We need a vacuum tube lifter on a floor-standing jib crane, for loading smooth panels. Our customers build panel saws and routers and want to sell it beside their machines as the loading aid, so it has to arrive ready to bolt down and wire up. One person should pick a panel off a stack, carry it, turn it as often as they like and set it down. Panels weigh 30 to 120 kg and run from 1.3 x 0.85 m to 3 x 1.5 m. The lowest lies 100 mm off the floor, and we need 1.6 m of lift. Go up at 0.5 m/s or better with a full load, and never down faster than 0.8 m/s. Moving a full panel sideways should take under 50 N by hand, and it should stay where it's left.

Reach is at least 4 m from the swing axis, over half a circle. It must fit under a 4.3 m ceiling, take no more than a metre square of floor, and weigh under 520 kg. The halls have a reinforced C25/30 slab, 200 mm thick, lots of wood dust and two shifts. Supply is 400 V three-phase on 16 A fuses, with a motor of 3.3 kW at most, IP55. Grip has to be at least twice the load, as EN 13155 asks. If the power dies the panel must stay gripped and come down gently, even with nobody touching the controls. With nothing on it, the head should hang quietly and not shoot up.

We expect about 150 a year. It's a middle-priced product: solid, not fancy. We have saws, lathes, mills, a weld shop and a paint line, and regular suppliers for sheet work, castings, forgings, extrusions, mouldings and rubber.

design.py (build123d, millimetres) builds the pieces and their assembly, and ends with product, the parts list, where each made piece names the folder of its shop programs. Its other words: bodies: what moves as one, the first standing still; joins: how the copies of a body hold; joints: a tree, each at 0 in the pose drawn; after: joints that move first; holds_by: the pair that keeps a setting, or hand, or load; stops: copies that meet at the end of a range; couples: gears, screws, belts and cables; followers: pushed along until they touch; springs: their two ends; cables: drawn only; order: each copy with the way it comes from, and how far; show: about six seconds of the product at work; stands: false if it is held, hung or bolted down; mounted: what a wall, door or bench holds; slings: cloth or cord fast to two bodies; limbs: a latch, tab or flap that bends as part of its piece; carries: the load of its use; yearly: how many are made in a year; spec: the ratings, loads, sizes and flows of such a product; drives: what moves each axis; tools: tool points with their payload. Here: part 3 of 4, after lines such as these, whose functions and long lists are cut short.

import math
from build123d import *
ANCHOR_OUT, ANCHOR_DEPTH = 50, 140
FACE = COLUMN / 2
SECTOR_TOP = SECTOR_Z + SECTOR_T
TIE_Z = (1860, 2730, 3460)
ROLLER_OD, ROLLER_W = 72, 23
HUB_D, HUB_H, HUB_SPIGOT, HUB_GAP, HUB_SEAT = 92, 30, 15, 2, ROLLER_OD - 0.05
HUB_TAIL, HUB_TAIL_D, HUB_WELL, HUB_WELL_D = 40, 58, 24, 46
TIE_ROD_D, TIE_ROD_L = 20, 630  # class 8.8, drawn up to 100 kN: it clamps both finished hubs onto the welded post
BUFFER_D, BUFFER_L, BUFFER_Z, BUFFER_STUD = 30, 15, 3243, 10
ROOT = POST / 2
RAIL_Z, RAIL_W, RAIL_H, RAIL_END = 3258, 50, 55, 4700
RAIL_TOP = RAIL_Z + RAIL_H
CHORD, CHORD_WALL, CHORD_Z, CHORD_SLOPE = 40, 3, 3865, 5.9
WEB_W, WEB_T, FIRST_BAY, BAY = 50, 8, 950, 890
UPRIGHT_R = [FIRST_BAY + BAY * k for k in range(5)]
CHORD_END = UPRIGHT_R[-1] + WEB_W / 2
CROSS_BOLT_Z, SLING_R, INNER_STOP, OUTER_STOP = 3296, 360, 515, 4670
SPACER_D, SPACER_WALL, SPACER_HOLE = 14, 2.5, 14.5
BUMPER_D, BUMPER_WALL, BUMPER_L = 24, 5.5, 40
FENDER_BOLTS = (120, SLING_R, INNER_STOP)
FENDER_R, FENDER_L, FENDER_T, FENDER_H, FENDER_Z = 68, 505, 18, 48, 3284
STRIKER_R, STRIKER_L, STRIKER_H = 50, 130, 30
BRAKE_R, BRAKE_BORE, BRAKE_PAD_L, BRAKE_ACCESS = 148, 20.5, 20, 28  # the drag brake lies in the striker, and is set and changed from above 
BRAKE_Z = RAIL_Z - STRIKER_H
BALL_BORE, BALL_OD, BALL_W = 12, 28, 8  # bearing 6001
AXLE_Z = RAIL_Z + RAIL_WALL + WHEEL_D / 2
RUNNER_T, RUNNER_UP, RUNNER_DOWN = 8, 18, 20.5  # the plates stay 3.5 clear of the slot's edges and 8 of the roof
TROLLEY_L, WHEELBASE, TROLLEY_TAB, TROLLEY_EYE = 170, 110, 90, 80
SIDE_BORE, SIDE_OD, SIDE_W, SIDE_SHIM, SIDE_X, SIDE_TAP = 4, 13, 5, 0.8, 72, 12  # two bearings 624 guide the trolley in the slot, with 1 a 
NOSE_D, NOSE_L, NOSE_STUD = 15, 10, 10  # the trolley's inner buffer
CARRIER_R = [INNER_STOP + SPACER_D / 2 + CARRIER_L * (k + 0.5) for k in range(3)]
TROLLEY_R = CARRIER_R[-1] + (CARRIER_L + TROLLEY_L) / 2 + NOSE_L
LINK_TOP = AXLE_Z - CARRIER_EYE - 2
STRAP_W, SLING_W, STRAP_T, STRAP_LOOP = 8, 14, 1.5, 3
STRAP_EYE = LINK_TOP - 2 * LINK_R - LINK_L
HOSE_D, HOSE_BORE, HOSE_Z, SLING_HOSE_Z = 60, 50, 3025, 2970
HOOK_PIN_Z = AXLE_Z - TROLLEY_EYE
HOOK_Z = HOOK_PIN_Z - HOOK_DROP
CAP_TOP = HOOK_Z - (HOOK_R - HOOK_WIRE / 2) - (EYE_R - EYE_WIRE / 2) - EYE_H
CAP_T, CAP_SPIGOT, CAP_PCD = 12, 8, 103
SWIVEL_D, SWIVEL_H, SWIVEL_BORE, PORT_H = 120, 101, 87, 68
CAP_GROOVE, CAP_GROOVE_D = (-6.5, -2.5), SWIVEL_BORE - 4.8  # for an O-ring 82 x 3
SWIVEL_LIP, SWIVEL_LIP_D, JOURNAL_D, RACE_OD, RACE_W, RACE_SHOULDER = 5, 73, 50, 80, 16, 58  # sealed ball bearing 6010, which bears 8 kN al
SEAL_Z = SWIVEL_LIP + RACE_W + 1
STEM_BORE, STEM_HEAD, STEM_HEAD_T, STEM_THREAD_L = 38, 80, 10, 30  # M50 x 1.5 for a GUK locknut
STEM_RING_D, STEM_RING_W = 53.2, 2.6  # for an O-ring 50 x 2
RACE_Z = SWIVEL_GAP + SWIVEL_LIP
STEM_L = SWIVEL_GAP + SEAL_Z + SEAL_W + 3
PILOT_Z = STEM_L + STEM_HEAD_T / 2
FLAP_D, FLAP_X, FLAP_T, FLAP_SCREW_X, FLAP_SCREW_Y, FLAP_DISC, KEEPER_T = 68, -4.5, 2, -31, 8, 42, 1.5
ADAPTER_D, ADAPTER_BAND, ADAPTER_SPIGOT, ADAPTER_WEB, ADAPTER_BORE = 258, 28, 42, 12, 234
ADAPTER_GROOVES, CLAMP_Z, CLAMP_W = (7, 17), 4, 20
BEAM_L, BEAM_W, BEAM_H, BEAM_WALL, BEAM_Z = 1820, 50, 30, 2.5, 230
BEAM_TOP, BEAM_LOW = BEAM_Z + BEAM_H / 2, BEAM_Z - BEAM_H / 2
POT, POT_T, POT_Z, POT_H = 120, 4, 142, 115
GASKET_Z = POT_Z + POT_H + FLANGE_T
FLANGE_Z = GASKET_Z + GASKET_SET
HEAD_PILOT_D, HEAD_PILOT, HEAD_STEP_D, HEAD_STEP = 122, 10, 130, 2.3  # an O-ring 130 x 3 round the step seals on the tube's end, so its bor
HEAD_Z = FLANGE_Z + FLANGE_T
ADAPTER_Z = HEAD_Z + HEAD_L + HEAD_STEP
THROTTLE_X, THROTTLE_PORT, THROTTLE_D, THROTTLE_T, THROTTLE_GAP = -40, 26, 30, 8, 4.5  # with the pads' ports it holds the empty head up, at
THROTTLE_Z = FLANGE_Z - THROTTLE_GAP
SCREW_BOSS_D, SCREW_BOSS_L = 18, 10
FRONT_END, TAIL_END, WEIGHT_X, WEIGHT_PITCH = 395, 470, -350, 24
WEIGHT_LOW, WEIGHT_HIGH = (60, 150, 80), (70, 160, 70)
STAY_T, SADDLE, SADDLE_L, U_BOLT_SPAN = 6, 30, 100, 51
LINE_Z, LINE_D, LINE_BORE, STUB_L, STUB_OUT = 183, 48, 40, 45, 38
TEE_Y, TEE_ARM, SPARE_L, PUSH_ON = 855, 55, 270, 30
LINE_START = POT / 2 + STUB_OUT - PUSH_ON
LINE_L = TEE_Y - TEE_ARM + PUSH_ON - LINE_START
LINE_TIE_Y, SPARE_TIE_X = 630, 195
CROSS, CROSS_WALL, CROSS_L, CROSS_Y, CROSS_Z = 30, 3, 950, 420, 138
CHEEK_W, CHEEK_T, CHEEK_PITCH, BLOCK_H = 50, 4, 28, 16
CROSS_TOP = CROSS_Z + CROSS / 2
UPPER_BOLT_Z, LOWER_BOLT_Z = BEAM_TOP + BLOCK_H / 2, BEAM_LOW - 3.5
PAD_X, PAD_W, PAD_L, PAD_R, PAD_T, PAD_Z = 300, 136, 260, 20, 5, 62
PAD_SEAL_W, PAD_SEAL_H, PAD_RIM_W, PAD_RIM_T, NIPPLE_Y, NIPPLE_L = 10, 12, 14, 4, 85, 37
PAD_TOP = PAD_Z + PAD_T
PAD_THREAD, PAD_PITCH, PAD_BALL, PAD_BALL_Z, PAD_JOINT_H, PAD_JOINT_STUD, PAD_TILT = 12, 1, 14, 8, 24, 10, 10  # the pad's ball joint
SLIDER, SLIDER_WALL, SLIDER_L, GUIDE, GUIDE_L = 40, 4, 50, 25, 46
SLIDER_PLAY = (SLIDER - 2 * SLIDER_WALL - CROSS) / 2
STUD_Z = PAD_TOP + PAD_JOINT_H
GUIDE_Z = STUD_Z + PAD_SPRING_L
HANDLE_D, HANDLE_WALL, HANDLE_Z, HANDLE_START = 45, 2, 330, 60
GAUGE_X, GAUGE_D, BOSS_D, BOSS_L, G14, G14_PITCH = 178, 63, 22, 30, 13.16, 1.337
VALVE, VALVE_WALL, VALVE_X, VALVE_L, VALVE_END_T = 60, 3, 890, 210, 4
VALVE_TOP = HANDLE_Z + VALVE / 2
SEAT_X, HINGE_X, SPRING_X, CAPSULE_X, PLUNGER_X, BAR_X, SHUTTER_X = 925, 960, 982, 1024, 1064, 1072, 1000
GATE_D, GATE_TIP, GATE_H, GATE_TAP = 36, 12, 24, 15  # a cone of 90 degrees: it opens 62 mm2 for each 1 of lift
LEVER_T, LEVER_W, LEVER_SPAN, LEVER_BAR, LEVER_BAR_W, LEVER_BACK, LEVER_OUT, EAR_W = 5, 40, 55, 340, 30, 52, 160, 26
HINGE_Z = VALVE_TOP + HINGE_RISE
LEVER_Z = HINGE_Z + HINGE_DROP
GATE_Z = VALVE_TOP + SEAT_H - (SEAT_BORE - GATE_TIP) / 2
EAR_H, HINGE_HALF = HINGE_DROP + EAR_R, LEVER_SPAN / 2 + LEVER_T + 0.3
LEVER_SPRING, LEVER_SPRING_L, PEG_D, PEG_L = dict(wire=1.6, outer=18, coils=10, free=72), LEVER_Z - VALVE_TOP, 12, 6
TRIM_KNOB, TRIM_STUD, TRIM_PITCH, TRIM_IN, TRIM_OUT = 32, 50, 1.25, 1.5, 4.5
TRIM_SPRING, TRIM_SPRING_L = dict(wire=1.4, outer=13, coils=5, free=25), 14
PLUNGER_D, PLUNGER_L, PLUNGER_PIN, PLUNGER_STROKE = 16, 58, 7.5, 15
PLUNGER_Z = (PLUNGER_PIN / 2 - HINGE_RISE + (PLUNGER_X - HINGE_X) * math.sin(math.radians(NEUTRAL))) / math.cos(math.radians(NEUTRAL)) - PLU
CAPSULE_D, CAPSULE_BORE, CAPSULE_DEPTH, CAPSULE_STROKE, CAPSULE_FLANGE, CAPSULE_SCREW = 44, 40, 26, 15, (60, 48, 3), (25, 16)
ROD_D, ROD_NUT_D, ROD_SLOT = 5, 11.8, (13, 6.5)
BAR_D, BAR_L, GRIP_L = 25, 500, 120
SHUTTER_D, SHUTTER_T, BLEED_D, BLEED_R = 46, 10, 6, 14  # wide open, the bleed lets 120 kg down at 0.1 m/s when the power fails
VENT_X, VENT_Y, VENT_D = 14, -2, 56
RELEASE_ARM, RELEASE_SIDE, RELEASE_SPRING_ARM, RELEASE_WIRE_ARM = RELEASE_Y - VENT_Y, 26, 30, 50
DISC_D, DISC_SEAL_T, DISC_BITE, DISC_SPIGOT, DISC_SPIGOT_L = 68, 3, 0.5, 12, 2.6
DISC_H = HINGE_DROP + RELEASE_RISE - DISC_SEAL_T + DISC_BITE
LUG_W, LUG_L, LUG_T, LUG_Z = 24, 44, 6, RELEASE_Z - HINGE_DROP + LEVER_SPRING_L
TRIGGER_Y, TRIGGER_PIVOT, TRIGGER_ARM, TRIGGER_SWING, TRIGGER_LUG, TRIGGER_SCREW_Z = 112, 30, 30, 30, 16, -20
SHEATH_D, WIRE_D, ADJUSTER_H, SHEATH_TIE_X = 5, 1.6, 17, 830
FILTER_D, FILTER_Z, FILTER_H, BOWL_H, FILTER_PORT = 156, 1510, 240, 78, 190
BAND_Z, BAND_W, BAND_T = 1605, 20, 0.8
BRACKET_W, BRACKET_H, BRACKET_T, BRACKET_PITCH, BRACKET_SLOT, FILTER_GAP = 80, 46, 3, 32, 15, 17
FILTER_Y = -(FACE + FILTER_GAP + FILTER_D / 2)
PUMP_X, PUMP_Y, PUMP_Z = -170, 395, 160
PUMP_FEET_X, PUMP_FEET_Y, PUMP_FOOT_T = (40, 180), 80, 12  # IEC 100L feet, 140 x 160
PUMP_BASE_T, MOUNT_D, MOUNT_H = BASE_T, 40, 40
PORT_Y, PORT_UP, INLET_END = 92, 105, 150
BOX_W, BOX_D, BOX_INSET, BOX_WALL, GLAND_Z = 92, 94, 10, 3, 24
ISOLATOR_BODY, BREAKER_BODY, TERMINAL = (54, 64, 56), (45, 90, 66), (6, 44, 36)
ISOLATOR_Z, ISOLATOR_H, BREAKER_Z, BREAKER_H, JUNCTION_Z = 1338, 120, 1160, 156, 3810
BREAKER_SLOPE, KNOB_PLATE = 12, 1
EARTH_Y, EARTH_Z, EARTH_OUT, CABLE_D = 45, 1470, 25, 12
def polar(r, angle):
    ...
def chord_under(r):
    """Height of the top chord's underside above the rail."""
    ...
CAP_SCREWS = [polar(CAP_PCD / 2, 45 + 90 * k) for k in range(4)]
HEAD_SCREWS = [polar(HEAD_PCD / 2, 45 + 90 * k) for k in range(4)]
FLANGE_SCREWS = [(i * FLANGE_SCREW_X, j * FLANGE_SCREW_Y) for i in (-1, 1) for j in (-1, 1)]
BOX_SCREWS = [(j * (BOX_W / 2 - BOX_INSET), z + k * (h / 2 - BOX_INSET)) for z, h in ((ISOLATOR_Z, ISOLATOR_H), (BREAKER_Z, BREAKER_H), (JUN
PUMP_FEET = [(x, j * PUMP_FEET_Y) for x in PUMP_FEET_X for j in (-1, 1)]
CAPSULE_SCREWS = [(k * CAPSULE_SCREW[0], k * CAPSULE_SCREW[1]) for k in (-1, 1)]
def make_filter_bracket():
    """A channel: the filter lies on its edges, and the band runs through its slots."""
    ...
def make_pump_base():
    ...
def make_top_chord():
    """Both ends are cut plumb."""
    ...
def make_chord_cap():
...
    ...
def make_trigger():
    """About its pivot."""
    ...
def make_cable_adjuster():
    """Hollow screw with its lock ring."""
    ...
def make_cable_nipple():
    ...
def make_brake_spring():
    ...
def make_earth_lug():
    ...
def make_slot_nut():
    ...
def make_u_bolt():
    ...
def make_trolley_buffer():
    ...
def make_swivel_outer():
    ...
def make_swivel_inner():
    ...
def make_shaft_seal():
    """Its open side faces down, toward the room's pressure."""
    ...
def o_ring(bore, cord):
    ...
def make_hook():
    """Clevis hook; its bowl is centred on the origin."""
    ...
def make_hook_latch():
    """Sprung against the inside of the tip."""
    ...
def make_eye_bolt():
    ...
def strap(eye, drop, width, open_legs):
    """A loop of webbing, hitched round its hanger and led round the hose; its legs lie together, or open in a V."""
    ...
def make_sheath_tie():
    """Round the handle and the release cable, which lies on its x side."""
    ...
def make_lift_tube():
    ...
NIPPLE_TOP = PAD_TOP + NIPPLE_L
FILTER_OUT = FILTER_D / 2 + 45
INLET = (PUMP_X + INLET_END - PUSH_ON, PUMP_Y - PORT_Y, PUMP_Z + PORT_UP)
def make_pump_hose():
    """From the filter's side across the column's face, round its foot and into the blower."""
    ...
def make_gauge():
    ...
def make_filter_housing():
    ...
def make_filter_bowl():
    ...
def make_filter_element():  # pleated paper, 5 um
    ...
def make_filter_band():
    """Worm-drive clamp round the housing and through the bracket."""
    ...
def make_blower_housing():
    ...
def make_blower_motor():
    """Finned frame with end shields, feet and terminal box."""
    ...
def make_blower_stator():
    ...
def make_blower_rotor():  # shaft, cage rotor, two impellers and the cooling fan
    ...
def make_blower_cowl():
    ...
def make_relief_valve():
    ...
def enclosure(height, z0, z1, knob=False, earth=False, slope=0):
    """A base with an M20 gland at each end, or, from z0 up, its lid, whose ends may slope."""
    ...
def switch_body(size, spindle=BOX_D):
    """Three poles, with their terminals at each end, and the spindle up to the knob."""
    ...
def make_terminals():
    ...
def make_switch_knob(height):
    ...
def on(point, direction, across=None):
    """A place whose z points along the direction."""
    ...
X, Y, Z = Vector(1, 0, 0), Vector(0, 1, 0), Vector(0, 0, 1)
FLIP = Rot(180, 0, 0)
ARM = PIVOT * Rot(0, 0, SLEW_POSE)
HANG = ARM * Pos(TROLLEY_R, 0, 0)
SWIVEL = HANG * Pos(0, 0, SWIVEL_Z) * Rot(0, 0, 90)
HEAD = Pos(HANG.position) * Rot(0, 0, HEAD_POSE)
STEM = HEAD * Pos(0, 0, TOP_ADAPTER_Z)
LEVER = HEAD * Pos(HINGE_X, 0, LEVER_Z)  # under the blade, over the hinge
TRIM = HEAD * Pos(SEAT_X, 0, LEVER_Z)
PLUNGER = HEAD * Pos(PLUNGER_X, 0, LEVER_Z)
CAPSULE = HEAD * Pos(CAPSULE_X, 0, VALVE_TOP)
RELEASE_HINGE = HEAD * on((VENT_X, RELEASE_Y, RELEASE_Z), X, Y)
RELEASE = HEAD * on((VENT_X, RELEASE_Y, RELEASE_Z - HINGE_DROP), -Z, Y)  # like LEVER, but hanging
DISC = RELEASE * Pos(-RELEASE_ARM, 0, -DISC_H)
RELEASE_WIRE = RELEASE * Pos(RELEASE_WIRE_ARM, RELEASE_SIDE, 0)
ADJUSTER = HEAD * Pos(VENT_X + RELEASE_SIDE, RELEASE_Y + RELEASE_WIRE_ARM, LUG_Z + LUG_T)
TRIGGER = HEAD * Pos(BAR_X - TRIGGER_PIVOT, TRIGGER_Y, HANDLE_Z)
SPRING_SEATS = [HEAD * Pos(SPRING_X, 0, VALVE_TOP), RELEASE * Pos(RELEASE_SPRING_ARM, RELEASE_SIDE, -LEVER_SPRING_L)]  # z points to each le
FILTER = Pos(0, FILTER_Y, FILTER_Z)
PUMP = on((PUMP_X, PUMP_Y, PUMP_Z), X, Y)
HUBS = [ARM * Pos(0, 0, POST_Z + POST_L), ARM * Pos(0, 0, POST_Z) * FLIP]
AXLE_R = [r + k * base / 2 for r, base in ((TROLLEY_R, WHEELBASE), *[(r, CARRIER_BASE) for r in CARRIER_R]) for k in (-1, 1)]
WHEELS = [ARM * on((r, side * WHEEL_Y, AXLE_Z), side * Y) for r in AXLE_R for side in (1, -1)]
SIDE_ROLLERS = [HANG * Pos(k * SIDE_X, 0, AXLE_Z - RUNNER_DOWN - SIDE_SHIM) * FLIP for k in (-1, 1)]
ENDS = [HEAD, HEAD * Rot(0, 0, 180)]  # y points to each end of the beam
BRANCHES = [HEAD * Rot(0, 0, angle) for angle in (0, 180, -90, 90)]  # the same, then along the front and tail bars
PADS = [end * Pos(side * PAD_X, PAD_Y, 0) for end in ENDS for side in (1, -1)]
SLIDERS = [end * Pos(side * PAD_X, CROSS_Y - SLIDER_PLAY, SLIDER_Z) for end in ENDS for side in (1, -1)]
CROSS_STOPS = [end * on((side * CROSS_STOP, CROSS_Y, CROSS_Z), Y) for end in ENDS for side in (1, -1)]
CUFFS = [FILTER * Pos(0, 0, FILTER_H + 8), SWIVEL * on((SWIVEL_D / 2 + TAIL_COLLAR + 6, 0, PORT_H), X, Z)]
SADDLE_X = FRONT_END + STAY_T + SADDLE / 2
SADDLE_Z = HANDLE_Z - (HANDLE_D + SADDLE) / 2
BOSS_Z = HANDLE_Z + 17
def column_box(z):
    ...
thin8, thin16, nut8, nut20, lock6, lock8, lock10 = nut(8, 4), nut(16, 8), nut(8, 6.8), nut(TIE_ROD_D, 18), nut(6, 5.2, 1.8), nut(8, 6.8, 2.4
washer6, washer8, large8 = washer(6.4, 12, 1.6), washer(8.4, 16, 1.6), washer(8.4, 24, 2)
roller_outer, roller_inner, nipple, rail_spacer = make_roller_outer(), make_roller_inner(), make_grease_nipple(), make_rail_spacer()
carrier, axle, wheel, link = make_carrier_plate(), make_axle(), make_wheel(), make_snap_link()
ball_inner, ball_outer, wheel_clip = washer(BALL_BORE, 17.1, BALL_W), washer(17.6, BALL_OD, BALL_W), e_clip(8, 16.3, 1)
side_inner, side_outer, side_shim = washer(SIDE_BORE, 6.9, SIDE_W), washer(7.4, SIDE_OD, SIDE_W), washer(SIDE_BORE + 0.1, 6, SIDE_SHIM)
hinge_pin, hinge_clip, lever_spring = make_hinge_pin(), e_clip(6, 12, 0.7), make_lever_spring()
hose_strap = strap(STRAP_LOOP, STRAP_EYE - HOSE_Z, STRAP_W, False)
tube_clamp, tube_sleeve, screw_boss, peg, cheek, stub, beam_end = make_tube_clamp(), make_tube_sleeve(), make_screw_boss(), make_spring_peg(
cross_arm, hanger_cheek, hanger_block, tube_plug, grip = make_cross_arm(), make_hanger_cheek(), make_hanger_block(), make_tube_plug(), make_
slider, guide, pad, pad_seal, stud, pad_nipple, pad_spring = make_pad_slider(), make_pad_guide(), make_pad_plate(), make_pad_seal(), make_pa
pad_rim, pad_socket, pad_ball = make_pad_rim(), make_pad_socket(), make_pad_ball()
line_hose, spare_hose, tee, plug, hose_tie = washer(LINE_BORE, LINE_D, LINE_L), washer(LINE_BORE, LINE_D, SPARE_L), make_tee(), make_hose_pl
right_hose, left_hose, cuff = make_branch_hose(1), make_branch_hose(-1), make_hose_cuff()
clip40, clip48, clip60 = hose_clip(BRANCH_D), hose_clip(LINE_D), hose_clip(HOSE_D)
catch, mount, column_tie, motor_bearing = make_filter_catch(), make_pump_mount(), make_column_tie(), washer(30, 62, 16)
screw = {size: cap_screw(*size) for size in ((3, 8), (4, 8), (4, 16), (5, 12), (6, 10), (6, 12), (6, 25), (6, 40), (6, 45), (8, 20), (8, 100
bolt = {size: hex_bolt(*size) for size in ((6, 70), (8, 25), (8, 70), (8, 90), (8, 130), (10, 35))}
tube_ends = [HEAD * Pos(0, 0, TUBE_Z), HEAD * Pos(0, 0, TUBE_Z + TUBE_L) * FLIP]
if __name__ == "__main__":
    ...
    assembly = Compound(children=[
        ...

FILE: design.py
        *[place * Pos(0, 0, -HUB_WELL) * nut20 for place in HUBS],  # Tie nut
        *[place * Pos(0, 0, HUB_H - ROLLER_W) * roller_outer for place in HUBS],  # Pivot outer ring
        ARM * Pos(ROOT, 0, RAIL_Z) * make_rail(),  # Rail-1
        ARM * Pos(ROOT, 0, CHORD_Z) * Rot(0, 90 + CHORD_SLOPE, 0) * make_top_chord(),  # Top chord-1
        ARM * on((CHORD_END, 0, RAIL_TOP + chord_under(CHORD_END) + CHORD / 2), X, Y) * make_chord_cap(),  # Chord cap-1
        ARM * on((UPRIGHT_R[0], WEB_T / 2, RAIL_TOP), -Y, X) * make_upright(0),  # Upright A-1
        ARM * on((UPRIGHT_R[1], WEB_T / 2, RAIL_TOP), -Y, X) * make_upright(1),  # Upright B-1
        ARM * on((UPRIGHT_R[2], WEB_T / 2, RAIL_TOP), -Y, X) * make_upright(2),  # Upright C-1
        ARM * on((UPRIGHT_R[3], WEB_T / 2, RAIL_TOP), -Y, X) * make_upright(3),  # Upright D-1
        ARM * Pos(UPRIGHT_R[4], 0, RAIL_TOP) * make_upright_e(),  # Upright E-1
        ARM * on((bay_start(0), WEB_T / 2, RAIL_TOP), -Y, X) * make_diagonal(0),  # Diagonal A-1
        ARM * on((bay_start(1), WEB_T / 2, RAIL_TOP), -Y, X) * make_diagonal(1),  # Diagonal B-1
        ARM * on((bay_start(2), WEB_T / 2, RAIL_TOP), -Y, X) * make_diagonal(2),  # Diagonal C-1
        ARM * on((bay_start(3), WEB_T / 2, RAIL_TOP), -Y, X) * make_diagonal(3),  # Diagonal D-1
        ARM * Pos(FENDER_R, RAIL_W / 2, FENDER_Z) * make_fender(),  # Fender-1
        *[ARM * on((r, RAIL_W / 2 + FENDER_T, CROSS_BOLT_Z), Y) * washer8 for r in FENDER_BOLTS],  # Fender washer
        *[ARM * on((r, RAIL_W / 2 + FENDER_T + 1.6, CROSS_BOLT_Z), Y) * bolt[8, 90] for r in FENDER_BOLTS],  # Fender bolt
        ARM * on((OUTER_STOP, RAIL_W / 2 + 2, CROSS_BOLT_Z), Y) * bolt[8, 70],  # End bolt-1
        *[ARM * on((r, side * RAIL_W / 2, CROSS_BOLT_Z), side * Y) * large8 for r, side in (*[(r, -1) for r in FENDER_BOLTS], (OUTER_STOP, -1), (OUTER_STOP, 1))],  # Rail washer
        *[ARM * on((r, -RAIL_W / 2 - 2, CROSS_BOLT_Z), -Y) * lock8 for r in (*FENDER_BOLTS, OUTER_STOP)],  # Rail nut
        *[ARM * on((r, -RAIL_W / 2, CROSS_BOLT_Z), Y) * rail_spacer for r in (*FENDER_BOLTS, OUTER_STOP)],  # Rail spacer
        ARM * on((OUTER_STOP, -BUMPER_L / 2, CROSS_BOLT_Z), Y) * make_stop_sleeve(),  # Stop sleeve-1
        ARM * Pos(SLING_R, 0, CROSS_BOLT_Z) * strap(SPACER_D / 2 - 0.2, CROSS_BOLT_Z - SLING_HOSE_Z, SLING_W, True),  # Hose sling-1
        ARM * on((STRIKER_R, 0, RAIL_Z - STRIKER_H / 2), X, Y) * make_striker(),  # Striker-1
        ARM * Pos(BRAKE_R, 0, SECTOR_TOP) * make_brake_pad(),  # Brake pad-1
        ARM * Pos(BRAKE_R, 0, SECTOR_TOP + BRAKE_PAD_L) * make_brake_spring(),  # Brake spring-1
        ARM * Pos(BRAKE_R, 0, BRAKE_Z) * make_brake_screw(),  # Brake screw-1
        # Trolley and hose carriers
        ARM * on((TROLLEY_R, RUNNER_T / 2, AXLE_Z), -Y, X) * make_trolley_plate(),  # Trolley plate-1
        *[ARM * on((r, RUNNER_T / 2, AXLE_Z), -Y, X) * carrier for r in CARRIER_R],  # Carrier plate
        *[ARM * on((r, 0, AXLE_Z), Y) * axle for r in AXLE_R],  # Axle
        *[place * wheel for place in WHEELS],  # Wheel
        *[place * ball_outer for place in WHEELS],  # Wheel outer ring
        *[place * ball_inner for place in WHEELS],  # Wheel inner ring
        *[place * Pos(0, 0, BALL_W) * wheel_clip for place in WHEELS],  # Wheel clip
        *[place * Pos(0, 0, -SIDE_SHIM) * side_shim for place in SIDE_ROLLERS],  # Side roller shim
        *[place * side_inner for place in SIDE_ROLLERS],  # Side roller inner ring
        *[place * side_outer for place in SIDE_ROLLERS],  # Side roller outer ring
        *[place * Pos(0, 0, SIDE_W) * screw[4, 16] for place in SIDE_ROLLERS],  # Side roller screw
        HANG * on((-TROLLEY_L / 2, 0, AXLE_Z), -X) * make_trolley_buffer(),  # Trolley buffer-1
        *[ARM * Pos(r, 0, LINK_TOP) * link for r in CARRIER_R],  # Snap link
        *[ARM * Pos(r, 0, STRAP_EYE) * hose_strap for r in CARRIER_R],  # Hose strap
        HANG * Pos(0, 0, HOOK_Z) * make_hook(),  # Hook-1
        HANG * Pos(0, 0, HOOK_Z) * make_hook_latch(),  # Hook latch-1
        HANG * on((0, 11, HOOK_PIN_Z), Y) * bolt[10, 35],  # Hook bolt-1
        HANG * on((0, -11, HOOK_PIN_Z), -Y) * lock10,  # Hook nut-1
        # Top swivel
        HANG * Pos(0, 0, CAP_TOP) * make_eye_bolt(),  # Eye bolt-1
        SWIVEL * Pos(0, 0, SWIVEL_H - CAP_SPIGOT) * FLIP * nut(12, 6),  # Eye nut-1
        SWIVEL * make_swivel_housing(),  # Swivel housing-1
        SWIVEL * Pos(0, 0, SWIVEL_H) * make_swivel_cap(),  # Swivel cap-1
        SWIVEL * Pos(0, 0, SWIVEL_H + sum(CAP_GROOVE) / 2) * o_ring(82, 3),  # Cap O-ring-1
        *[SWIVEL * Pos(x, y, SWIVEL_H + CAP_T) * screw[6, 25] for x, y in CAP_SCREWS],  # Cap screw
        SWIVEL * on((SWIVEL_D / 2, 0, PORT_H), X) * make_hose_tail(),  # Hose tail-1
        SWIVEL * Pos(0, 0, SEAL_Z) * make_shaft_seal(),  # Shaft seal-1
        SWIVEL * Pos(0, 0, SWIVEL_LIP) * make_swivel_outer(),  # Swivel outer ring-1
        SWIVEL * Pos(0, 0, SWIVEL_LIP) * make_swivel_inner(),  # Swivel inner ring-1
        STEM * make_swivel_stem(),  # Swivel stem-1
        STEM * Pos(0, 0, PILOT_Z) * make_pilot_pipe(),  # Pilot pipe-1
        STEM * Pos(0, 0, STEM_L + STEM_HEAD_T) * make_check_flap(),  # Check flap-1
        STEM * Pos(0, 0, STEM_L + STEM_HEAD_T + FLAP_T) * make_flap_disc(),  # Flap disc-1
        STEM * Pos(FLAP_SCREW_X, 0, STEM_L + STEM_HEAD_T + FLAP_T) * make_flap_keeper(),  # Flap keeper-1
        *[STEM * Pos(FLAP_SCREW_X, k * FLAP_SCREW_Y, STEM_L + STEM_HEAD_T + FLAP_T + KEEPER_T) * screw[3, 8] for k in (-1, 1)],  # Flap screw
        STEM * Pos(0, 0, RACE_Z - STEM_RING_W / 2) * o_ring(JOURNAL_D, 2),  # Stem O-ring-1
        STEM * FLIP * make_top_adapter(),  # Top adapter-1
        STEM * FLIP * Pos(0, 0, ADAPTER_WEB) * make_slot_nut(),  # Stem nut-1
        # Lift tube and head
        tube_ends[0] * make_lift_tube(),  # Lift tube-1
        *[place * Pos(0, 0, CLAMP_Z) * tube_clamp for place in tube_ends],  # Tube clamp
        tube_ends[0] * tube_sleeve,  # Tube sleeve-1
        tube_ends[1] * tube_sleeve,  # Top sleeve-1
        HEAD * Pos(0, 0, ADAPTER_Z) * make_bottom_adapter(),  # Bottom adapter-1
        HEAD * Pos(0, 0, HEAD_Z) * make_head_tube(),  # Head tube-1
        HEAD * Pos(0, 0, ADAPTER_Z - HEAD_STEP / 2) * o_ring(HEAD_STEP_D, 3),  # Head O-ring-1
        HEAD * Pos(0, 0, FLANGE_Z) * make_head_flange(),  # Head flange-1
        *[HEAD * Pos(x, y, ADAPTER_Z + ADAPTER_WEB) * screw[8, 110] for x, y in HEAD_SCREWS],  # Head screw
        HEAD * Pos(0, 0, GASKET_Z) * make_head_gasket(),  # Head gasket-1
        *[HEAD * Pos(x, y, GASKET_Z) * washer8 for x, y in FLANGE_SCREWS],  # Gasket washer
        *[HEAD * Pos(x, y, POT_Z + POT_H) * FLIP * screw[8, 20] for x, y in FLANGE_SCREWS],  # Flange screw
        HEAD * Pos(THROTTLE_X, 0, POT_Z + POT_T) * screw_boss,  # Throttle boss-1
        HEAD * Pos(THROTTLE_X, 0, THROTTLE_Z - 130) * FLIP * bolt[8, 130],  # Throttle screw-1
        HEAD * Pos(THROTTLE_X, 0, POT_Z) * FLIP * thin8,  # Throttle nut-1
        HEAD * Pos(THROTTLE_X, 0, THROTTLE_Z - THROTTLE_T) * make_throttle_disc(),  # Throttle disc-1
        # Handle and control valve
        HEAD * on((HANDLE_START, 0, HANDLE_Z), X, -Z) * make_handle_tube(),  # Handle tube-1
        HEAD * Pos(GAUGE_X, 0, BOSS_Z) * make_gauge_boss(),  # Gauge boss-1
        HEAD * Pos(GAUGE_X, 0, BOSS_Z + BOSS_L) * make_gauge(),  # Gauge-1
        HEAD * on((VALVE_X - VALVE_END_T, 0, HANDLE_Z), X, -Z) * make_valve_neck(),  # Valve neck-1
        HEAD * on((VALVE_X, 0, HANDLE_Z), X, -Z) * make_valve_box(),  # Valve box-1
        HEAD * on((VALVE_X + VALVE_L, 0, HANDLE_Z), X, -Z) * make_valve_end(),  # Valve end-1
        HEAD * on((BAR_X, -BAR_L / 2, HANDLE_Z), Y) * make_handlebar(),  # Handlebar-1
        *[HEAD * on((BAR_X, k * (BAR_L / 2 - GRIP_L), HANDLE_Z), k * Y) * grip for k in (1, -1)],  # Grip
        HEAD * on((HINGE_X, (1 - LEVER_SPAN) / 2, HINGE_Z), Y, X) * make_hinge_block(),  # Hinge block-1
        *[place * hinge_pin for place in (HEAD * on((HINGE_X, 0, HINGE_Z), Y), RELEASE_HINGE)],  # Hinge pin
        *[place * Pos(0, 0, HINGE_HALF + 0.05) * hinge_clip for place in (HEAD * on((HINGE_X, 0, HINGE_Z), Y, X), RELEASE_HINGE * Rot(0, 0, 90))],  # Hinge clip
        HEAD * Pos(SEAT_X, 0, VALVE_TOP) * make_valve_seat(),  # Valve seat-1
        LEVER * make_lever(),  # Lever-1
        *[place * lever_spring for place in SPRING_SEATS],  # Lever spring
        *[place * Pos(0, 0, z) * peg for place in SPRING_SEATS for z in (0, LEVER_SPRING_L - PEG_L)],  # Spring peg

        TRIM * Pos(0, 0, -SCREW_BOSS_L) * screw_boss,  # Trim boss-1
        TRIM * Pos(0, 0, LEVER_T) * make_trim_spring(),  # Trim spring-1
        TRIM * Pos(0, 0, LEVER_T + TRIM_SPRING_L) * make_trim_knob(),  # Trim knob-1
        HEAD * Pos(SEAT_X, 0, GATE_Z) * make_gate(),  # Gate-1
        HEAD * Pos(SEAT_X, 0, GATE_Z + GATE_H) * thin8,  # Gate nut-1
        PLUNGER * Pos(0, 0, PLUNGER_Z) * make_lever_plunger(),  # Lever plunger-1
        PLUNGER * Pos(0, 0, PLUNGER_Z) * make_plunger_pin(),  # Plunger pin-1
        *[PLUNGER * place * thin16 for place in (FLIP, Pos(0, 0, LEVER_T))],  # Plunger nut
        CAPSULE * make_capsule(),  # Capsule-1
        CAPSULE * make_capsule_rod(),  # Capsule rod-1
        *[CAPSULE * Pos(x, y, CAPSULE_FLANGE[2]) * screw[4, 8] for x, y in CAPSULE_SCREWS],  # Capsule screw
        HEAD * Pos(CAPSULE_X, 0, LEVER_Z + LEVER_T) * make_rod_nut(),  # Rod nut-1
        HEAD * on((SHUTTER_X, -VALVE / 2, HANDLE_Z), -Y, X) * make_weld_stud(),  # Shutter stud-1
        HEAD * on((SHUTTER_X, -VALVE / 2, HANDLE_Z), -Y, X) * make_hover_shutter(),  # Hover shutter-1
        HEAD * on((SHUTTER_X, -VALVE / 2 - SHUTTER_T, HANDLE_Z), -Y, X) * make_star_knob(),  # Hover knob-1
        # Release valve
        RELEASE_HINGE * Pos(0, 0, (1 - LEVER_SPAN) / 2) * make_release_block(),  # Release block-1
        RELEASE * make_release_lever(),  # Release lever-1
        DISC * make_release_disc(),  # Release disc-1
        DISC * Pos(0, 0, -DISC_SEAL_T) * make_release_seal(),  # Release seal-1
        DISC * Pos(0, 0, -DISC_SPIGOT_L) * FLIP * washer(6.4, 30, 1.5),  # Release washer-1
        DISC * Pos(0, 0, -DISC_SPIGOT_L - 1.5) * FLIP * screw[6, 45],  # Release screw-1
        DISC * Pos(0, 0, DISC_H + LEVER_T) * lock6,  # Release nut-1
        HEAD * Pos(VENT_X + RELEASE_SIDE, POT / 2, LUG_Z) * make_cable_lug(),  # Cable lug-1
        ADJUSTER * make_cable_adjuster(),  # Cable adjuster-1
        RELEASE_WIRE * Pos(0, 0, LEVER_T) * make_cable_nipple(),  # Cable nipple-1
        HEAD * Pos(BAR_X, TRIGGER_Y, HANDLE_Z) * make_trigger_bracket(),  # Trigger bracket-1
        TRIGGER * make_trigger(),  # Trigger-1
        HEAD * on((BAR_X + TRIGGER_LUG / 2, TRIGGER_Y, HANDLE_Z + TRIGGER_SCREW_Z), X) * screw[4, 16],  # Trigger screw-1
        HEAD * on((SHEATH_TIE_X, 0, HANDLE_Z), X, Y) * make_sheath_tie(),  # Sheath tie-1
        # Suction frame
        HEAD * Pos(0, 0, POT_Z) * make_pot_trough(),  # Pot trough-1
        *[end * on((POT / 2 - POT_T, 0, POT_Z), X, Y) * cheek for end in ENDS],  # Pot cheek
        HEAD * Pos(0, 0, POT_Z + POT_H) * make_pot_lid(),  # Pot lid-1
        *[way * on((0, POT / 2 + STUB_OUT - STUB_L, LINE_Z), Y) * stub for way in BRANCHES],  # Hose stub
        HEAD * on((0, -BEAM_L / 2, BEAM_Z), Y, -X) * make_beam(),  # Beam-1
        BRANCHES[2] * on((0, POT / 2, BEAM_Z), Y, -X) * make_front_bar(),  # Front bar-1
        BRANCHES[3] * on((0, POT / 2, BEAM_Z), Y, -X) * make_tail_bar(),  # Tail bar-1
        *[way * on((0, y, BEAM_Z), Y, -X) * beam_end for way, y in zip((*ENDS, BRANCHES[3]), (BEAM_L / 2, BEAM_L / 2, TAIL_END))],  # Beam end
        BRANCHES[2] * on((0, FRONT_END, BEAM_Z), Y, -X) * make_stay_plate(),  # Stay plate-1
        HEAD * on((SADDLE_X, -SADDLE_L / 2, SADDLE_Z), Y, -X) * make_saddle_tube(),  # Saddle tube-1
        HEAD * Pos(SADDLE_X, 0, HANDLE_Z) * make_u_bolt(),  # U-bolt-1
        *[HEAD * Pos(SADDLE_X, k * U_BOLT_SPAN / 2, SADDLE_Z - SADDLE / 2) * FLIP * lock6 for k in (-1, 1)],  # U-bolt nut
        HEAD * Pos(WEIGHT_X, 0, BEAM_TOP) * make_lower_weight(),  # Lower weight-1
        HEAD * Pos(WEIGHT_X, 0, BEAM_TOP + WEIGHT_LOW[2]) * make_upper_weight(),  # Upper weight-1
        *[HEAD * Pos(WEIGHT_X, k * WEIGHT_PITCH / 2, BEAM_TOP - BEAM_WALL) * FLIP * screw[8, 100] for k in (-1, 1)],  # Weight screw
        *[end * on((-CROSS_L / 2, CROSS_Y, CROSS_Z), X, Y) * cross_arm for end in ENDS],  # Cross arm
        *[end * on((k * BEAM_W / 2, CROSS_Y, CROSS_TOP), k * X, k * Y) * hanger_cheek for end in ENDS for k in (1, -1)],  # Hanger cheek
        *[end * on(((1 - BEAM_W) / 2, CROSS_Y, UPPER_BOLT_Z), X, Y) * hanger_block for end in ENDS],  # Hanger block
        *[end * on((BEAM_W / 2 + CHEEK_T, CROSS_Y + y, z), X) * bolt[6, 70] for end in ENDS for y, z in CHEEK_BOLTS],  # Hanger bolt
        *[end * on((-BEAM_W / 2 - CHEEK_T, CROSS_Y + y, z), -X) * lock6 for end in ENDS for y, z in CHEEK_BOLTS],  # Hanger nut
        *[end * on((k * CROSS_L / 2, CROSS_Y, CROSS_Z), k * X, Y) * tube_plug for end in ENDS for k in (1, -1)],  # Tube plug
        *[end * on((k * SADDLE_X, SADDLE_L / 2, SADDLE_Z), Y, X) * tube_plug for end, k in zip(ENDS, (1, -1))],  # Tube plug
        *[place * Pos(0, 0, CROSS / 2) * screw[6, 40] for place in CROSS_STOPS],  # Arm stop screw
        *[place * FLIP * Pos(0, 0, CROSS / 2) * lock6 for place in CROSS_STOPS],  # Arm stop nut
        *[place * on((-SLIDER_L / 2, 0, 0), X, -Z) * slider for place in SLIDERS],  # Pad slider
        *[place * on((0, -SLIDER / 2, 0), -Y) * screw_boss for place in SLIDERS],  # Slider boss
        *[place * on((0, SLIDER_PLAY - CROSS / 2 - 25, 0), -Y) * bolt[8, 25] for place in SLIDERS],  # Slider screw
        *[place * on((0, -SLIDER / 2 - SCREW_BOSS_L, 0), -Y) * nut8 for place in SLIDERS],  # Slider nut
        *[place * Pos(0, 0, GUIDE_Z) * guide for place in PADS],  # Pad guide
        *[place * Pos(0, 0, PAD_Z) * pad for place in PADS],  # Pad plate
        *[place * Pos(0, 0, PAD_Z - PAD_SEAL_H) * pad_seal for place in PADS],  # Pad seal
        *[place * Pos(0, 0, PAD_TOP) * pad_rim for place in PADS],  # Pad rim
        *[place * Pos(0, NIPPLE_Y, PAD_TOP) * pad_nipple for place in PADS],  # Pad nipple
        *[place * Pos(0, 0, PAD_TOP) * pad_socket for place in PADS],  # Pad socket
        *[place * Pos(0, 0, PAD_TOP) * pad_ball for place in PADS],  # Pad ball
        *[place * Pos(0, 0, STUD_Z) * stud for place in PADS],  # Pad stud
        *[place * Pos(0, 0, STUD_Z) * pad_spring for place in PADS],  # Pad spring
        *[place * Pos(0, 0, GUIDE_Z + GUIDE_L) * large8 for place in PADS],  # Pad washer
        *[place * Pos(0, 0, GUIDE_Z + GUIDE_L + 2) * lock8 for place in PADS],  # Pad nut
        # Hoses
        *[way * on((0, LINE_START, LINE_Z), Y) * line_hose for way in BRANCHES[:2]],  # Beam hose
        *[way * on((0, LINE_START, LINE_Z), Y) * spare_hose for way in BRANCHES[2:]],  # Spare hose
        *[end * Pos(0, TEE_Y, LINE_Z) * tee for end in ENDS],  # Tee
        *[way * on((0, LINE_START + SPARE_L, LINE_Z), Y) * plug for way in BRANCHES[2:]],  # Hose plug
        *[way * on((0, y, LINE_Z), Y, -Z) * clip48 for way, length in zip(BRANCHES, (LINE_L, LINE_L, SPARE_L, SPARE_L)) for y in (LINE_START + 14, LINE_START + length - 23)],  # Line clip
        *[way * on((0, y, LINE_Z), Y, -X) * hose_tie for way, y in zip(BRANCHES, (LINE_TIE_Y, LINE_TIE_Y, SPARE_TIE_X, SPARE_TIE_X))],  # Hose tie
        *[end * right_hose for end in ENDS],  # Right pad hose
        *[end * left_hose for end in ENDS],  # Left pad hose
        *[end * on((k * (TEE_ARM - 20), TEE_Y, LINE_Z), k * X, -Z) * clip40 for end in ENDS for k in (1, -1)],  # Tee clip
        *[place * on((0, NIPPLE_Y, NIPPLE_TOP - 15), Z, Y) * clip40 for place in PADS],  # Pad clip
        *[place * cuff for place in CUFFS],  # Hose cuff
        *[place * Pos(0, 0, 12) * clip60 for place in CUFFS],  # Main clip
        Pos(0, 0, 0) * make_pump_hose(),  # Pump hose-1
        *[place * Pos(0, 0, 10) * clip60 for place in (FILTER * on((FILTER_OUT - PUSH_ON, 0, FILTER_PORT), X, Z), on(INLET, X, Z))],  # Main clip
        # Filter, blower and switchgear
        on((0, -FACE, BAND_Z), -Y, X) * make_filter_bracket(),  # Filter bracket-1
        *[on((0, -FACE - BRACKET_T, BAND_Z + k * BRACKET_PITCH / 2), -Y) * screw[6, 12] for k in (-1, 1)],  # Bracket screw
        Pos(0, FILTER_Y, BAND_Z) * make_filter_band(),  # Filter band-1
        FILTER * make_filter_housing(),  # Filter housing-1
        FILTER * make_filter_bowl(),  # Filter bowl-1
        FILTER * Pos(0, 0, 4 - BOWL_H) * make_filter_element(),  # Filter element-1
        *[FILTER * Rot(0, 0, angle) * catch for angle in (30, 150, 270)],  # Filter catch
        Pos(PUMP_X, PUMP_Y, 0) * make_pump_base(),  # Pump base-1
        *[Pos(PUMP_X + x, PUMP_Y + y, PUMP_BASE_T) * mount for x, y in PUMP_FEET],  # Pump mount
        *[Pos(PUMP_X + x, PUMP_Y + y, PUMP_BASE_T + MOUNT_H + PUMP_FOOT_T) * lock8 for x, y in PUMP_FEET],  # Mount nut
        PUMP * make_blower_housing(),  # Blower housing-1
        PUMP * make_blower_motor(),  # Blower motor-1
        PUMP * make_blower_stator(),  # Blower stator-1
        PUMP * make_blower_rotor(),  # Blower rotor-1
        *[PUMP * Pos(0, 0, z) * motor_bearing for z in (4, 228)],  # Blower bearing
        PUMP * make_blower_cowl(),  # Blower cowl-1
        PUMP * on((-PORT_Y, PORT_UP + 50, 30), Y) * make_relief_valve(),  # Relief valve-1
        column_box(ISOLATOR_Z) * enclosure(ISOLATOR_H, 0, 58, earth=True),  # Isolator base-1
        column_box(ISOLATOR_Z) * switch_body(ISOLATOR_BODY),  # Isolator switch-1
        column_box(ISOLATOR_Z) * enclosure(ISOLATOR_H, 58, BOX_D, knob=True),  # Isolator lid-1
        column_box(ISOLATOR_Z) * Pos(0, 0, BOX_D) * make_switch_knob(44),  # Isolator knob-1
        column_box(BREAKER_Z) * enclosure(BREAKER_H, 0, 40),  # Breaker base-1
        column_box(BREAKER_Z) * switch_body(BREAKER_BODY, BOX_D + KNOB_PLATE),  # Breaker switch-1
        column_box(BREAKER_Z) * enclosure(BREAKER_H, 40, BOX_D, knob=True, slope=BREAKER_SLOPE),  # Breaker lid-1
        column_box(BREAKER_Z) * Pos(0, 0, BOX_D + KNOB_PLATE) * make_switch_knob(20),  # Breaker knob-1
        column_box(JUNCTION_Z) * enclosure(BOX_W, 0, 40),  # Junction box-1
        column_box(JUNCTION_Z) * make_terminals(),  # Junction terminals-1
        column_box(JUNCTION_Z) * enclosure(BOX_W, 40, 50),  # Junction lid-1
        *[on((-FACE - 6, y, z), -X) * screw[5, 12] for y, z in BOX_SCREWS],  # Box screw
        on((-FACE, EARTH_Y, EARTH_Z), -X, -Y) * make_earth_lug(),  # Earth lug-1
        on((-FACE - 0.8, EARTH_Y, EARTH_Z), -X) * washer6,  # Earth washer-1
        on((-FACE - 2.4, EARTH_Y, EARTH_Z), -X) * screw[6, 10],  # Earth screw-1
        *[Pos(0, 0, z) * column_tie for z in TIE_Z],  # Column tie
    ])


# ---- The product
def each(piece, first, last=None):
    return [f"{piece}-{k}" for k in (range(1, first + 1) if last is None else range(first, last + 1))]


def one(*pieces):
    return [f"{piece}-1" for piece in pieces]


def spot(frame, *point):
    return [round(v, 2) for v in (frame * Pos(*point)).position]


def way(frame, direction):
    return [round(v, 5) for v in (frame * Pos(direction)).position - frame.position]


def put(copies, direction=None, travel=60, **more):
    step = {"put": [copies] if isinstance(copies, str) else copies, **more}
    return {**step, "from": list(direction), "travel": travel} if direction is not None else step


def group(name, *steps):
    return {"group": name, "steps": list(steps)}


def locked_screw(screw_copy, nut_copy, direction, travel):
    """The lock nut is run up its screw, and the two go in together."""
    return group(screw_copy, put(screw_copy), put(nut_copy, [-v for v in direction], travel)), put(f"@{screw_copy}", direction, travel)


def made(material, finish, *pieces):
    return {piece: {"folder": piece.lower().replace(" ", "_"), "material": material, "finish": finish} for piece in pieces}


def bought(name, finish, material, grams, **more):
    return {"bought": name, "finish": finish, "material": material, "grams": grams, **more}


def thread(d, pitch, start, end, male=True, x=0, y=0):
    return {"male": male, "d": d, "pitch": pitch, "from": [x, y, start], "to": [x, y, end]}


GREEN, ZINC, BLUE, BLACK, GREY, TAN = "#46a52e paint", "zinc steel", "#1c2748 paint", "black plastic", "#85827d plastic", "#b48c55 plastic"  # the green is RAL 6018
S235, S355, ALUMINIUM, ACETAL = "mild steel S235", "structural steel S355", "aluminium 6061-T6", "acetal (POM)"
UPRIGHTS, DIAGONALS = [f"Upright {c}" for c in "ABCDE"], [f"Diagonal {c}" for c in "ABCD"]
BLOWER = "two-stage side channel blower with motor, 3.3 kW 230/400 V 50 Hz IP55, 165 m3/h, -50 kPa"
LIFT_TUBE = "vacuum lift tube (bellows cylinder) 250 x 2550, coated fabric on a wire helix, with end sleeves"
HOOK, JUNCTION = "clevis hook with safety latch, 320 kg", "junction box 400 V 16 A IP65, five terminals"
INLET_FILTER, ISOLATOR = "vacuum inlet filter 5 um, 50 ports", "rotary isolator 3-pole 400 V 25 A IP65, lockable"
BREAKER = "thermal-magnetic motor circuit breaker 400 V 6.3-10 A with undervoltage release, in box IP55"
SPRING_PLUNGER = "long-stroke spring plunger M16 x 58, acetal pin 7.5, stroke 15, 7 to 40 N"
ACTUATOR = "vacuum actuator with rolling diaphragm 40, stroke 15, pulling rod M5, no return spring"
CABLE_LEVER, BALL_JOINT = "Bowden cable lever with safety catch, for a 25 bar, 15 of pull", "self-centring ball joint for suction pads, M12 x 1 to M8, 10 degrees, 3 kN"
SWIVEL_BEARING = "sealed ball bearing 6010-2RS, 50 x 80 x 16"
UP, DOWN = [0, 0, 1], [0, 0, -1]
OUT, SIDE, OFF = way(ARM, X), way(ARM, Y), way(ARM, -Y)
FRONT, TAIL, FAR, NEAR = way(HEAD, X), way(HEAD, -X), way(HEAD, Y), way(HEAD, -Y)
PAD_HOSES = ["Right pad hose-1", "Left pad hose-1", "Right pad hose-2", "Left pad hose-2"]
LINES = [*each("Beam hose", 2), *each("Spare hose", 2)]
LINE_ENDS = [*each("Tee", 2), *each("Hose plug", 2)]
RUNNERS = ["Trolley plate-1", *each("Carrier plate", 3)]
RUNNER_BODIES = ["trolley", "carrier 1", "carrier 2", "carrier 3"]
CLEAR = {"trolley": 1500, "lift": 1000}


def axle_parts(runner):
    """What a runner carries on its two axles."""
    return [*each("Axle", 2 * runner - 1, 2 * runner), *each("Wheel inner ring", 4 * runner - 3, 4 * runner), *each("Wheel clip", 4 * runner - 3, 4 * runner)]


def wheel_steps(k):
    """Axle k is pressed into its plate, and takes a wheel and a clip on each side."""
    steps = [put(f"Axle-{k}", SIDE)]
    for n, side in ((2 * k - 1, SIDE), (2 * k, OFF)):
        steps += [group(f"wheel {n}", put(f"Wheel-{n}"), put([f"Wheel inner ring-{n}", f"Wheel outer ring-{n}"], side, 30)),
                  put(f"@wheel {n}", side, 30), put(f"Wheel clip-{n}", way(WHEELS[n - 1], -X), 30)]
    return steps


def pad_steps(k):
    """Slider k goes onto its cross arm, and takes its sprung pad."""
    end = ENDS[(k - 1) // 2]
    return [group(f"slider {k}", put(f"Pad slider-{k}"), put(f"Pad guide-{k}", way(end, Y)), put(f"Slider boss-{k}", way(end, -Y))), put(f"@slider {k}", way(end, X if k % 2 else -X), 220),
            *locked_screw(f"Slider screw-{k}", f"Slider nut-{k}", way(end, -Y), 30),
            group(f"pad {k}", put(f"Pad plate-{k}"), put([f"Pad rim-{k}", f"Pad nipple-{k}"], UP), put(f"Pad seal-{k}", DOWN), put([f"Pad socket-{k}", f"Pad ball-{k}"], UP),
                  put(f"Pad stud-{k}", UP), put(f"Pad spring-{k}", UP, 130)),
            put(f"@pad {k}", DOWN, 80), put(f"Pad washer-{k}", UP, 25), put(f"Pad nut-{k}", UP, 25),
            put(f"Arm stop screw-{k}", way(end, Y), 50), put(f"Arm stop nut-{k}", way(end, -Y), 20)]


def hose_point(body, r, side, z, direction=None):
    return [body, spot(ARM, r, side, z), *([way(ARM, direction)] if direction else [])]


def box_point(z):
    return ["column", [-FACE - GLAND_Z, 0, z], DOWN]


def head_point(x, y, z, direction=None):
    return ["head", spot(HEAD, x, y, z), *([direction] if direction else [])]


def spiral(body, top):
    """Two turns of the pilot hose, inside the lift tube."""
    return [[body, spot(HEAD, *polar(45, 90 * k), top - 20 * k)] for k in range(9)]


SHEATH = [  # from the trigger along the handle, through the U-bolt's corner and down beside the beam
    *[["head", spot(TRIGGER, -TRIGGER_ARM, y, 0), NEAR] for y in (-26, -40)], head_point(970, 42, HANDLE_Z, TAIL), head_point(VALVE_X, 37, HANDLE_Z),
    head_point(SHEATH_TIE_X, (HANDLE_D + SHEATH_D + 0.6) / 2, HANDLE_Z, TAIL), head_point(620, 26, 319), *[head_point(SADDLE_X + x, 18.5, 310.5, TAIL) for x in (20, -25)],
    head_point(260, 50, 312), head_point(120, 90, 300), *[["head", spot(ADJUSTER, 0, 0, z), DOWN] for z in (60, ADJUSTER_H, ADJUSTER_H - 8)]]


product = {
    "name": "Vacuum tube lifter on a pillar jib crane",
    "yearly": 150,
    "pieces": {
        **made(S355, GREEN, "Column", "Root post", "Top chord", *UPRIGHTS, *DIAGONALS, "Pivot hub", "Beam", "Lever", "Release lever"),
        **made(S235, GREEN, "Base plate", "Foot gusset", "Column lid", "Top plate", "Sector plate", "Sector gusset", "Chord cap", "Striker", "Filter bracket",
               "Pump base", "Head tube", "Head flange", "Handle tube", "Gauge boss", "Valve neck", "Valve box", "Valve end", "Handlebar", "Hinge block", "Pot trough", "Pot cheek", "Pot lid",
               "Hose stub", "Front bar", "Tail bar", "Beam end", "Stay plate", "Saddle tube", "Lower weight", "Upper weight", "Valve seat", "Spring peg", "Release block", "Cable lug"),
        **made(S235, ZINC, "Bearing spacer", "Stop block", "Rail spacer", "Trolley plate", "Carrier plate", "Cross arm", "Hanger cheek", "Pad plate", "Pad rim", "Pad stud", "Pad nipple"),
        **{piece: {"folder": "screw_boss", "material": S235, "finish": finish} for piece, finish in (("Throttle boss", GREEN), ("Trim boss", GREEN), ("Slider boss", BLUE))},
        **made(S235, BLUE, "Pad slider", "Pad guide"),
        **made("steel C45", ZINC, "Upper pin", "Lower pin", "Axle", "Swivel stem", "Brake screw"),
        **made("copper", "copper", "Pilot pipe"),
        **made("stainless steel 304", "stainless steel", "Flap keeper", "Flap disc"),
        **made("spring steel", ZINC, "Lever spring", "Trim spring", "Pad spring"),
        **made(ALUMINIUM, "aluminium", "Swivel housing", "Swivel cap", "Hose tail", "Hanger block", "Throttle disc"),
        **made(ALUMINIUM, "#b08a55 anodised aluminium", "Top adapter", "Bottom adapter"),
        **made(ACETAL, BLACK, "Wheel", "Gate", "Release disc", "Hover shutter", "Hose plug"),
        **made("phenolic laminate", "#6b4423 plastic", "Brake pad"),
        **made("rubber NBR", "black rubber", "Check flap", "Head gasket", "Release seal", "Stop sleeve"),
        **made("foam", "black foam", "Pad seal"),
        **made("oak", "oak", "Fender"),
        "Rail": bought("slotted crane track 50 x 55 x 3.5, roll-formed, ordered cut and drilled", GREEN, S355, 23000),
        "Anchor": bought(f"bonded anchor M16 x {ANCHOR_OUT + ANCHOR_DEPTH}, class 8.8, with its resin capsule, set {ANCHOR_DEPTH} deep", ZINC, "bolt steel 23MnB4", 80,  # grams: above the floor
                         threads=[thread(16, 2, 0, -ANCHOR_OUT)]),
        "Anchor washer": {"bought": "ISO7089 M16"}, "Anchor nut": {"bought": "ISO4032 M16"},
        "Tie rod": {"bought": f"ROD M{TIE_ROD_D}x{TIE_ROD_L}"}, "Tie nut": {"bought": f"ISO4032 M{TIE_ROD_D}"},
        **{piece: {"bought": f"ISO4762 {size}"} for piece, size in {
            "Upper pin screw": "M10x30", "Lower pin screw": "M10x22", "Stop bolt": "M10x80", "Cap screw": "M6x25", "Flap screw": "M3x8", "Head screw": "M8x110",
            "Flange screw": "M8x20", "Release screw": "M6x45", "Weight screw": "M8x100", "Bracket screw": "M6x12", "Box screw": "M5x12", "Earth screw": "M6x10",
            "Side roller screw": "M4x16", "Trigger screw": "M4x16", "Capsule screw": "M4x8", "Arm stop screw": "M6x40"}.items()},
        **{piece: {"bought": f"ISO4017 {size}"} for piece, size in {
            "Fender bolt": "M8x90", "End bolt": "M8x70", "Hook bolt": "M10x35", "Hanger bolt": "M6x70", "Slider screw": "M8x25", "Throttle screw": "M8x130"}.items()},
        **{piece: {"bought": f"ISO7040 M{d}"} for piece, d in {
            "Stop nut": 10, "Rail nut": 8, "Hook nut": 10, "Release nut": 6, "Arm stop nut": 6, "U-bolt nut": 6, "Hanger nut": 6, "Pad nut": 8, "Mount nut": 8}.items()},
        "Eye nut": {"bought": "ISO4035 M12"}, "Throttle nut": {"bought": "ISO4035 M8"}, "Gate nut": {"bought": "ISO4035 M8"}, "Plunger nut": {"bought": "ISO4035 M16"}, "Slider nut": {"bought": "ISO4032 M8"},
        "Rod nut": bought("flanged lock nut DIN 6926 M5", ZINC, S235, 2, threads=[thread(ROD_D, 0.8, 0, 5, False)]),
        "Fender washer": {"bought": "ISO7089 M8"}, "Gasket washer": {"bought": "ISO7089 M8"}, "Earth washer": {"bought": "ISO7089 M6"},
        "Release washer": bought("mudguard washer 6.4 x 30 x 1.5", ZINC, S235, 8),
        **{piece: bought("large washer ISO 7093, 8.4 x 24 x 2", ZINC, S235, 6) for piece in ("Pad washer", "Rail washer")},
        "Side roller shim": bought("inner-ring shim 4 x 6 x 0.8", "steel", S235, 0.1),
        "Brake spring": bought("die spring ISO 10243, red, 20 x 64, 72 N/mm", "#b02a20 paint", "spring steel", 58),
        "Earth lug": bought("ring terminal M6 for 2.5 mm2", "tin", "copper", 2),
        "Hinge pin": bought("clevis pin 8 x 70, grooved for a clip", ZINC, "steel C45", 28),
        "Wheel clip": {"bought": "DIN6799 8"}, "Hinge clip": {"bought": "DIN6799 6"},
        "Wheel inner ring": {"bought": "BEARING 6001"}, "Wheel outer ring": {"bought": "BEARING 6001"},
        "Side roller inner ring": {"bought": "BEARING 624"}, "Side roller outer ring": {"bought": "BEARING 624"},
        "Cap O-ring": {"bought": "ORING 82x3"}, "Stem O-ring": {"bought": "ORING 50x2"}, "Head O-ring": {"bought": "ORING 130x3"},
        "Pivot inner ring": bought("spherical roller bearing 22207, 35 x 72 x 23", "steel", "bearing steel 100Cr6", 270),
        "Pivot outer ring": bought("spherical roller bearing 22207, 35 x 72 x 23", "steel", "bearing steel 100Cr6", 180),
        "Swivel inner ring": bought(SWIVEL_BEARING, "steel", "bearing steel 100Cr6", 100), "Swivel outer ring": bought(SWIVEL_BEARING, "steel", "bearing steel 100Cr6", 160),
        "Shaft seal": bought("radial shaft seal 60 x 85 x 8", "black rubber", "rubber NBR", 38),
        "Stem nut": bought("self-locking slotted nut GUK M50 x 1.5", ZINC, "steel C45", 160, threads=[thread(JOURNAL_D, 1.5, 0, 14, False)]),
        "Grease nipple": bought("grease nipple DIN 71412 A, M6", ZINC, S235, 3, threads=[thread(6, 1, 0, -5.5)]),
        "Slew buffer": bought("polyurethane buffer 30 x 15, 90 Shore A, with M8 stud", "black rubber", "TPU", 26, threads=[thread(8, 1.25, 0, -BUFFER_STUD)]),
        "Trolley buffer": bought("rubber buffer 15 x 10 with M4 stud", "black rubber", "rubber NR", 5, threads=[thread(SIDE_BORE, 0.7, 0, -NOSE_STUD)]),
        "Pump mount": bought("anti-vibration mount 40 x 40 with M8 studs", "black rubber", "rubber NR", 110, threads=[thread(8, 1.25, 0, -9), thread(8, 1.25, MOUNT_H, MOUNT_H + 23)]),
        "Hook": bought(HOOK, ZINC, "alloy steel 42CrMo4", 240), "Hook latch": bought(HOOK, ZINC, "spring steel", 3),
        "Eye bolt": bought("long-shank collar eye bolt M12 x 30, 340 kg", ZINC, "steel C45", 170, threads=[thread(12, 1.75, 0, -30)]),
        "Snap link": bought("carabiner clip 4 x 60 with a sprung gate", ZINC, "spring steel", 12, flexible=True),
        "Hose strap": bought("webbing hose strap 8 wide", "#3a3a3a fabric", "fabric", 8, flexible=True),
        "Hose sling": bought("webbing loop 14 x 800", "#3a3a3a fabric", "fabric", 16, flexible=True),
        "Column tie": bought("cable tie 9 x 900", BLACK, "PA6", 14, flexible=True),
        "Hose tie": bought("cable tie 7.6 x 300", BLACK, "PA6", 4, flexible=True),
        "Sheath tie": bought("cable tie 4.8 x 200", BLACK, "PA6", 1, flexible=True),
        "Lift tube": bought(LIFT_TUBE, "#242426 rubber", "fabric", 9970, flexible=True),
        "Tube sleeve": bought(LIFT_TUBE, "#a5a5a8 rubber", "rubber EPDM", 250), "Top sleeve": bought(LIFT_TUBE, "#3c3a38 rubber", "rubber EPDM", 250),
        "Tube clamp": bought("heavy hose clamp 250-260 x 20", "stainless steel", "stainless steel 304", 150, flexible=True),
        "Filter band": bought("worm-drive hose clip 160-180 x 20", "stainless steel", "stainless steel 304", 80, flexible=True),
        "Line clip": bought("worm-drive hose clip 40-60", "stainless steel", "stainless steel 304", 10, flexible=True),
        "Tee clip": bought("worm-drive hose clip 32-50", "stainless steel", "stainless steel 304", 9, flexible=True),
        "Pad clip": bought("worm-drive hose clip 32-50", "stainless steel", "stainless steel 304", 9, flexible=True),
        "Main clip": bought("worm-drive hose clip 50-70", "stainless steel", "stainless steel 304", 12, flexible=True),
        "Beam hose": bought("suction hose 40 bore, 760 long", "#aaa5a0 plastic", "TPU", 380, flexible=True),
        "Spare hose": bought("suction hose 40 bore, 270 long", "#aaa5a0 plastic", "TPU", 135, flexible=True),
        "Right pad hose": bought("wire-helix suction hose 32 bore, 900 long", TAN, "TPU", 300, flexible=True),
        "Left pad hose": bought("wire-helix suction hose 32 bore, 930 long", TAN, "TPU", 300, flexible=True),
        "Pump hose": bought("wire-helix suction hose 50 bore, 2600 long", GREY, "TPU", 2000, flexible=True),
        "Hose cuff": bought("screw-on hose cuff 50 bore", GREY, "TPU", 55),
        "Tee": bought("hose tee 32-40-32", "#55555a plastic", "PA6", 60),
        "Tube plug": bought("ribbed tube insert 30 x 30", BLACK, "LDPE", 6),
        "Grip": bought("handle grip 25 x 120", "black rubber", "TPE", 50),
        "U-bolt": bought("U-bolt M6 for 45 tube", ZINC, S235, 45, threads=[thread(6, 1, -34, -64, y=k * U_BOLT_SPAN / 2) for k in (-1, 1)]),
        "Trim knob": bought("star knob 32 with stud M8 x 50", BLACK, "PA6", 32, threads=[thread(8, TRIM_PITCH, 0, -TRIM_STUD)]),
        "Lever plunger": bought(SPRING_PLUNGER, "blackened steel", "free-cutting steel 11SMnPb30", 62, threads=[thread(PLUNGER_D, 2, PLUNGER_STROKE, PLUNGER_STROKE + PLUNGER_L)]),
        "Plunger pin": bought(SPRING_PLUNGER, "white plastic", ACETAL, 2),
        "Capsule": bought(ACTUATOR, BLACK, "PA6-GF30", 45), "Capsule rod": bought(ACTUATOR, ZINC, S235, 16, threads=[thread(ROD_D, 0.8, ROD_TOP, ROD_TOP - 20)]),
        "Trigger bracket": bought(CABLE_LEVER, BLACK, "PA6-GF30", 45, threads=[{"male": False, "d": 4, "pitch": 0.7, "from": [-1, 0, TRIGGER_SCREW_Z], "to": [-TRIGGER_LUG / 2, 0, TRIGGER_SCREW_Z]}]),
        "Trigger": bought(CABLE_LEVER, "#c0281e plastic", "PA6-GF30", 18),
        "Cable adjuster": bought("Bowden cable adjuster M6 with lock ring", ZINC, "brass C360", 7, threads=[thread(6, 1, 0, -10)]),
        "Cable nipple": bought("screw-on cable nipple 8 x 9", "brass", "brass C360", 3),
        "Pad socket": bought(BALL_JOINT, ZINC, "steel C45", 35, threads=[thread(PAD_THREAD, PAD_PITCH, 0, -PAD_T)]),
        "Pad ball": bought(BALL_JOINT, ZINC, "steel C45", 38, threads=[thread(8, 1.25, PAD_JOINT_H, PAD_JOINT_H + PAD_JOINT_STUD)]),
        "Hover knob": bought("star knob with brass bush M6", BLACK, "PA6", 10, threads=[thread(6, 1, 0, 12, False)]),
        "Shutter stud": bought("weld stud ISO 13918 PT M6 x 20", "steel", S235, 4, threads=[thread(6, 1, 1.5, 20)]),
        "Gauge": bought("vacuum gauge 63, -1 to 0 bar, G1/4", "stainless steel", "stainless steel 304", 140, threads=[thread(G14, G14_PITCH, 0, -12)]),
        "Filter housing": bought(INLET_FILTER, BLACK, "PP", 650),
        "Filter bowl": bought(INLET_FILTER, BLACK, "PP", 210),
        "Filter element": bought(INLET_FILTER, "#e8dcb0 plastic", "card", 350),
        "Filter catch": bought(INLET_FILTER, ZINC, "spring steel", 10),
        "Blower housing": bought(BLOWER, "#77736c paint", "aluminium A380", 17000, threads=[{"male": False, "d": 33.2, "pitch": 2.309, "from": [-PORT_Y, PORT_UP + 50, 30], "to": [-PORT_Y, PORT_UP + 32, 30]}]),
        "Blower motor": bought(BLOWER, "#77736c paint", "aluminium A380", 7500),
        "Blower stator": bought(BLOWER, "copper", "copper", 13500),
        "Blower rotor": bought(BLOWER, "#303030 paint", "steel C45", 11000),
        "Blower bearing": bought(BLOWER, "steel", "bearing steel 100Cr6", 200),
        "Blower cowl": bought(BLOWER, "#77736c paint", "steel DC01", 900),
        "Relief valve": bought("vacuum relief valve G1, set to -45 kPa", "brass", "brass C360", 420, threads=[thread(33.2, 2.309, 0, -14)]),
        "Isolator base": bought(ISOLATOR, BLACK, "PC V0", 160), "Isolator switch": bought(ISOLATOR, "#55555a plastic", "PA6 V0", 170),
        "Isolator lid": bought(ISOLATOR, "#b5b5b0 plastic", "PC V0", 100), "Isolator knob": bought(ISOLATOR, BLACK, "PC V0", 30),
        "Breaker base": bought(BREAKER, "#e6e2d6 plastic", "PC V0", 150), "Breaker switch": bought(BREAKER, "#55555a plastic", "PA6 V0", 300),
        "Breaker lid": bought(BREAKER, "#e6e2d6 plastic", "PC V0", 160), "Breaker knob": bought(BREAKER, BLACK, "PC V0", 25),
        "Junction box": bought(JUNCTION, "#b5b5b0 plastic", "PC V0", 110), "Junction terminals": bought(JUNCTION, "#55555a plastic", "PA6 V0", 70),
        "Junction lid": bought(JUNCTION, "#b5b5b0 plastic", "PC V0", 40),
    },
    "bodies": {
        "column": one("Base plate", "Column"),
        "arm": [*one("Root post", "Rail", "Top chord", "Chord cap", *UPRIGHTS, *DIAGONALS, "Fender", "End bolt", "Hose sling", "Striker"),
                *one("Brake pad", "Brake spring", "Brake screw", "Tie rod", "Stop sleeve"), *each("Tie nut", 2), *each("Rail spacer", 4), *each("Rail washer", 5),
                *each("Pivot hub", 2), *each("Pivot outer ring", 2), *each("Fender washer", 3), *each("Fender bolt", 3), *each("Rail nut", 4)],
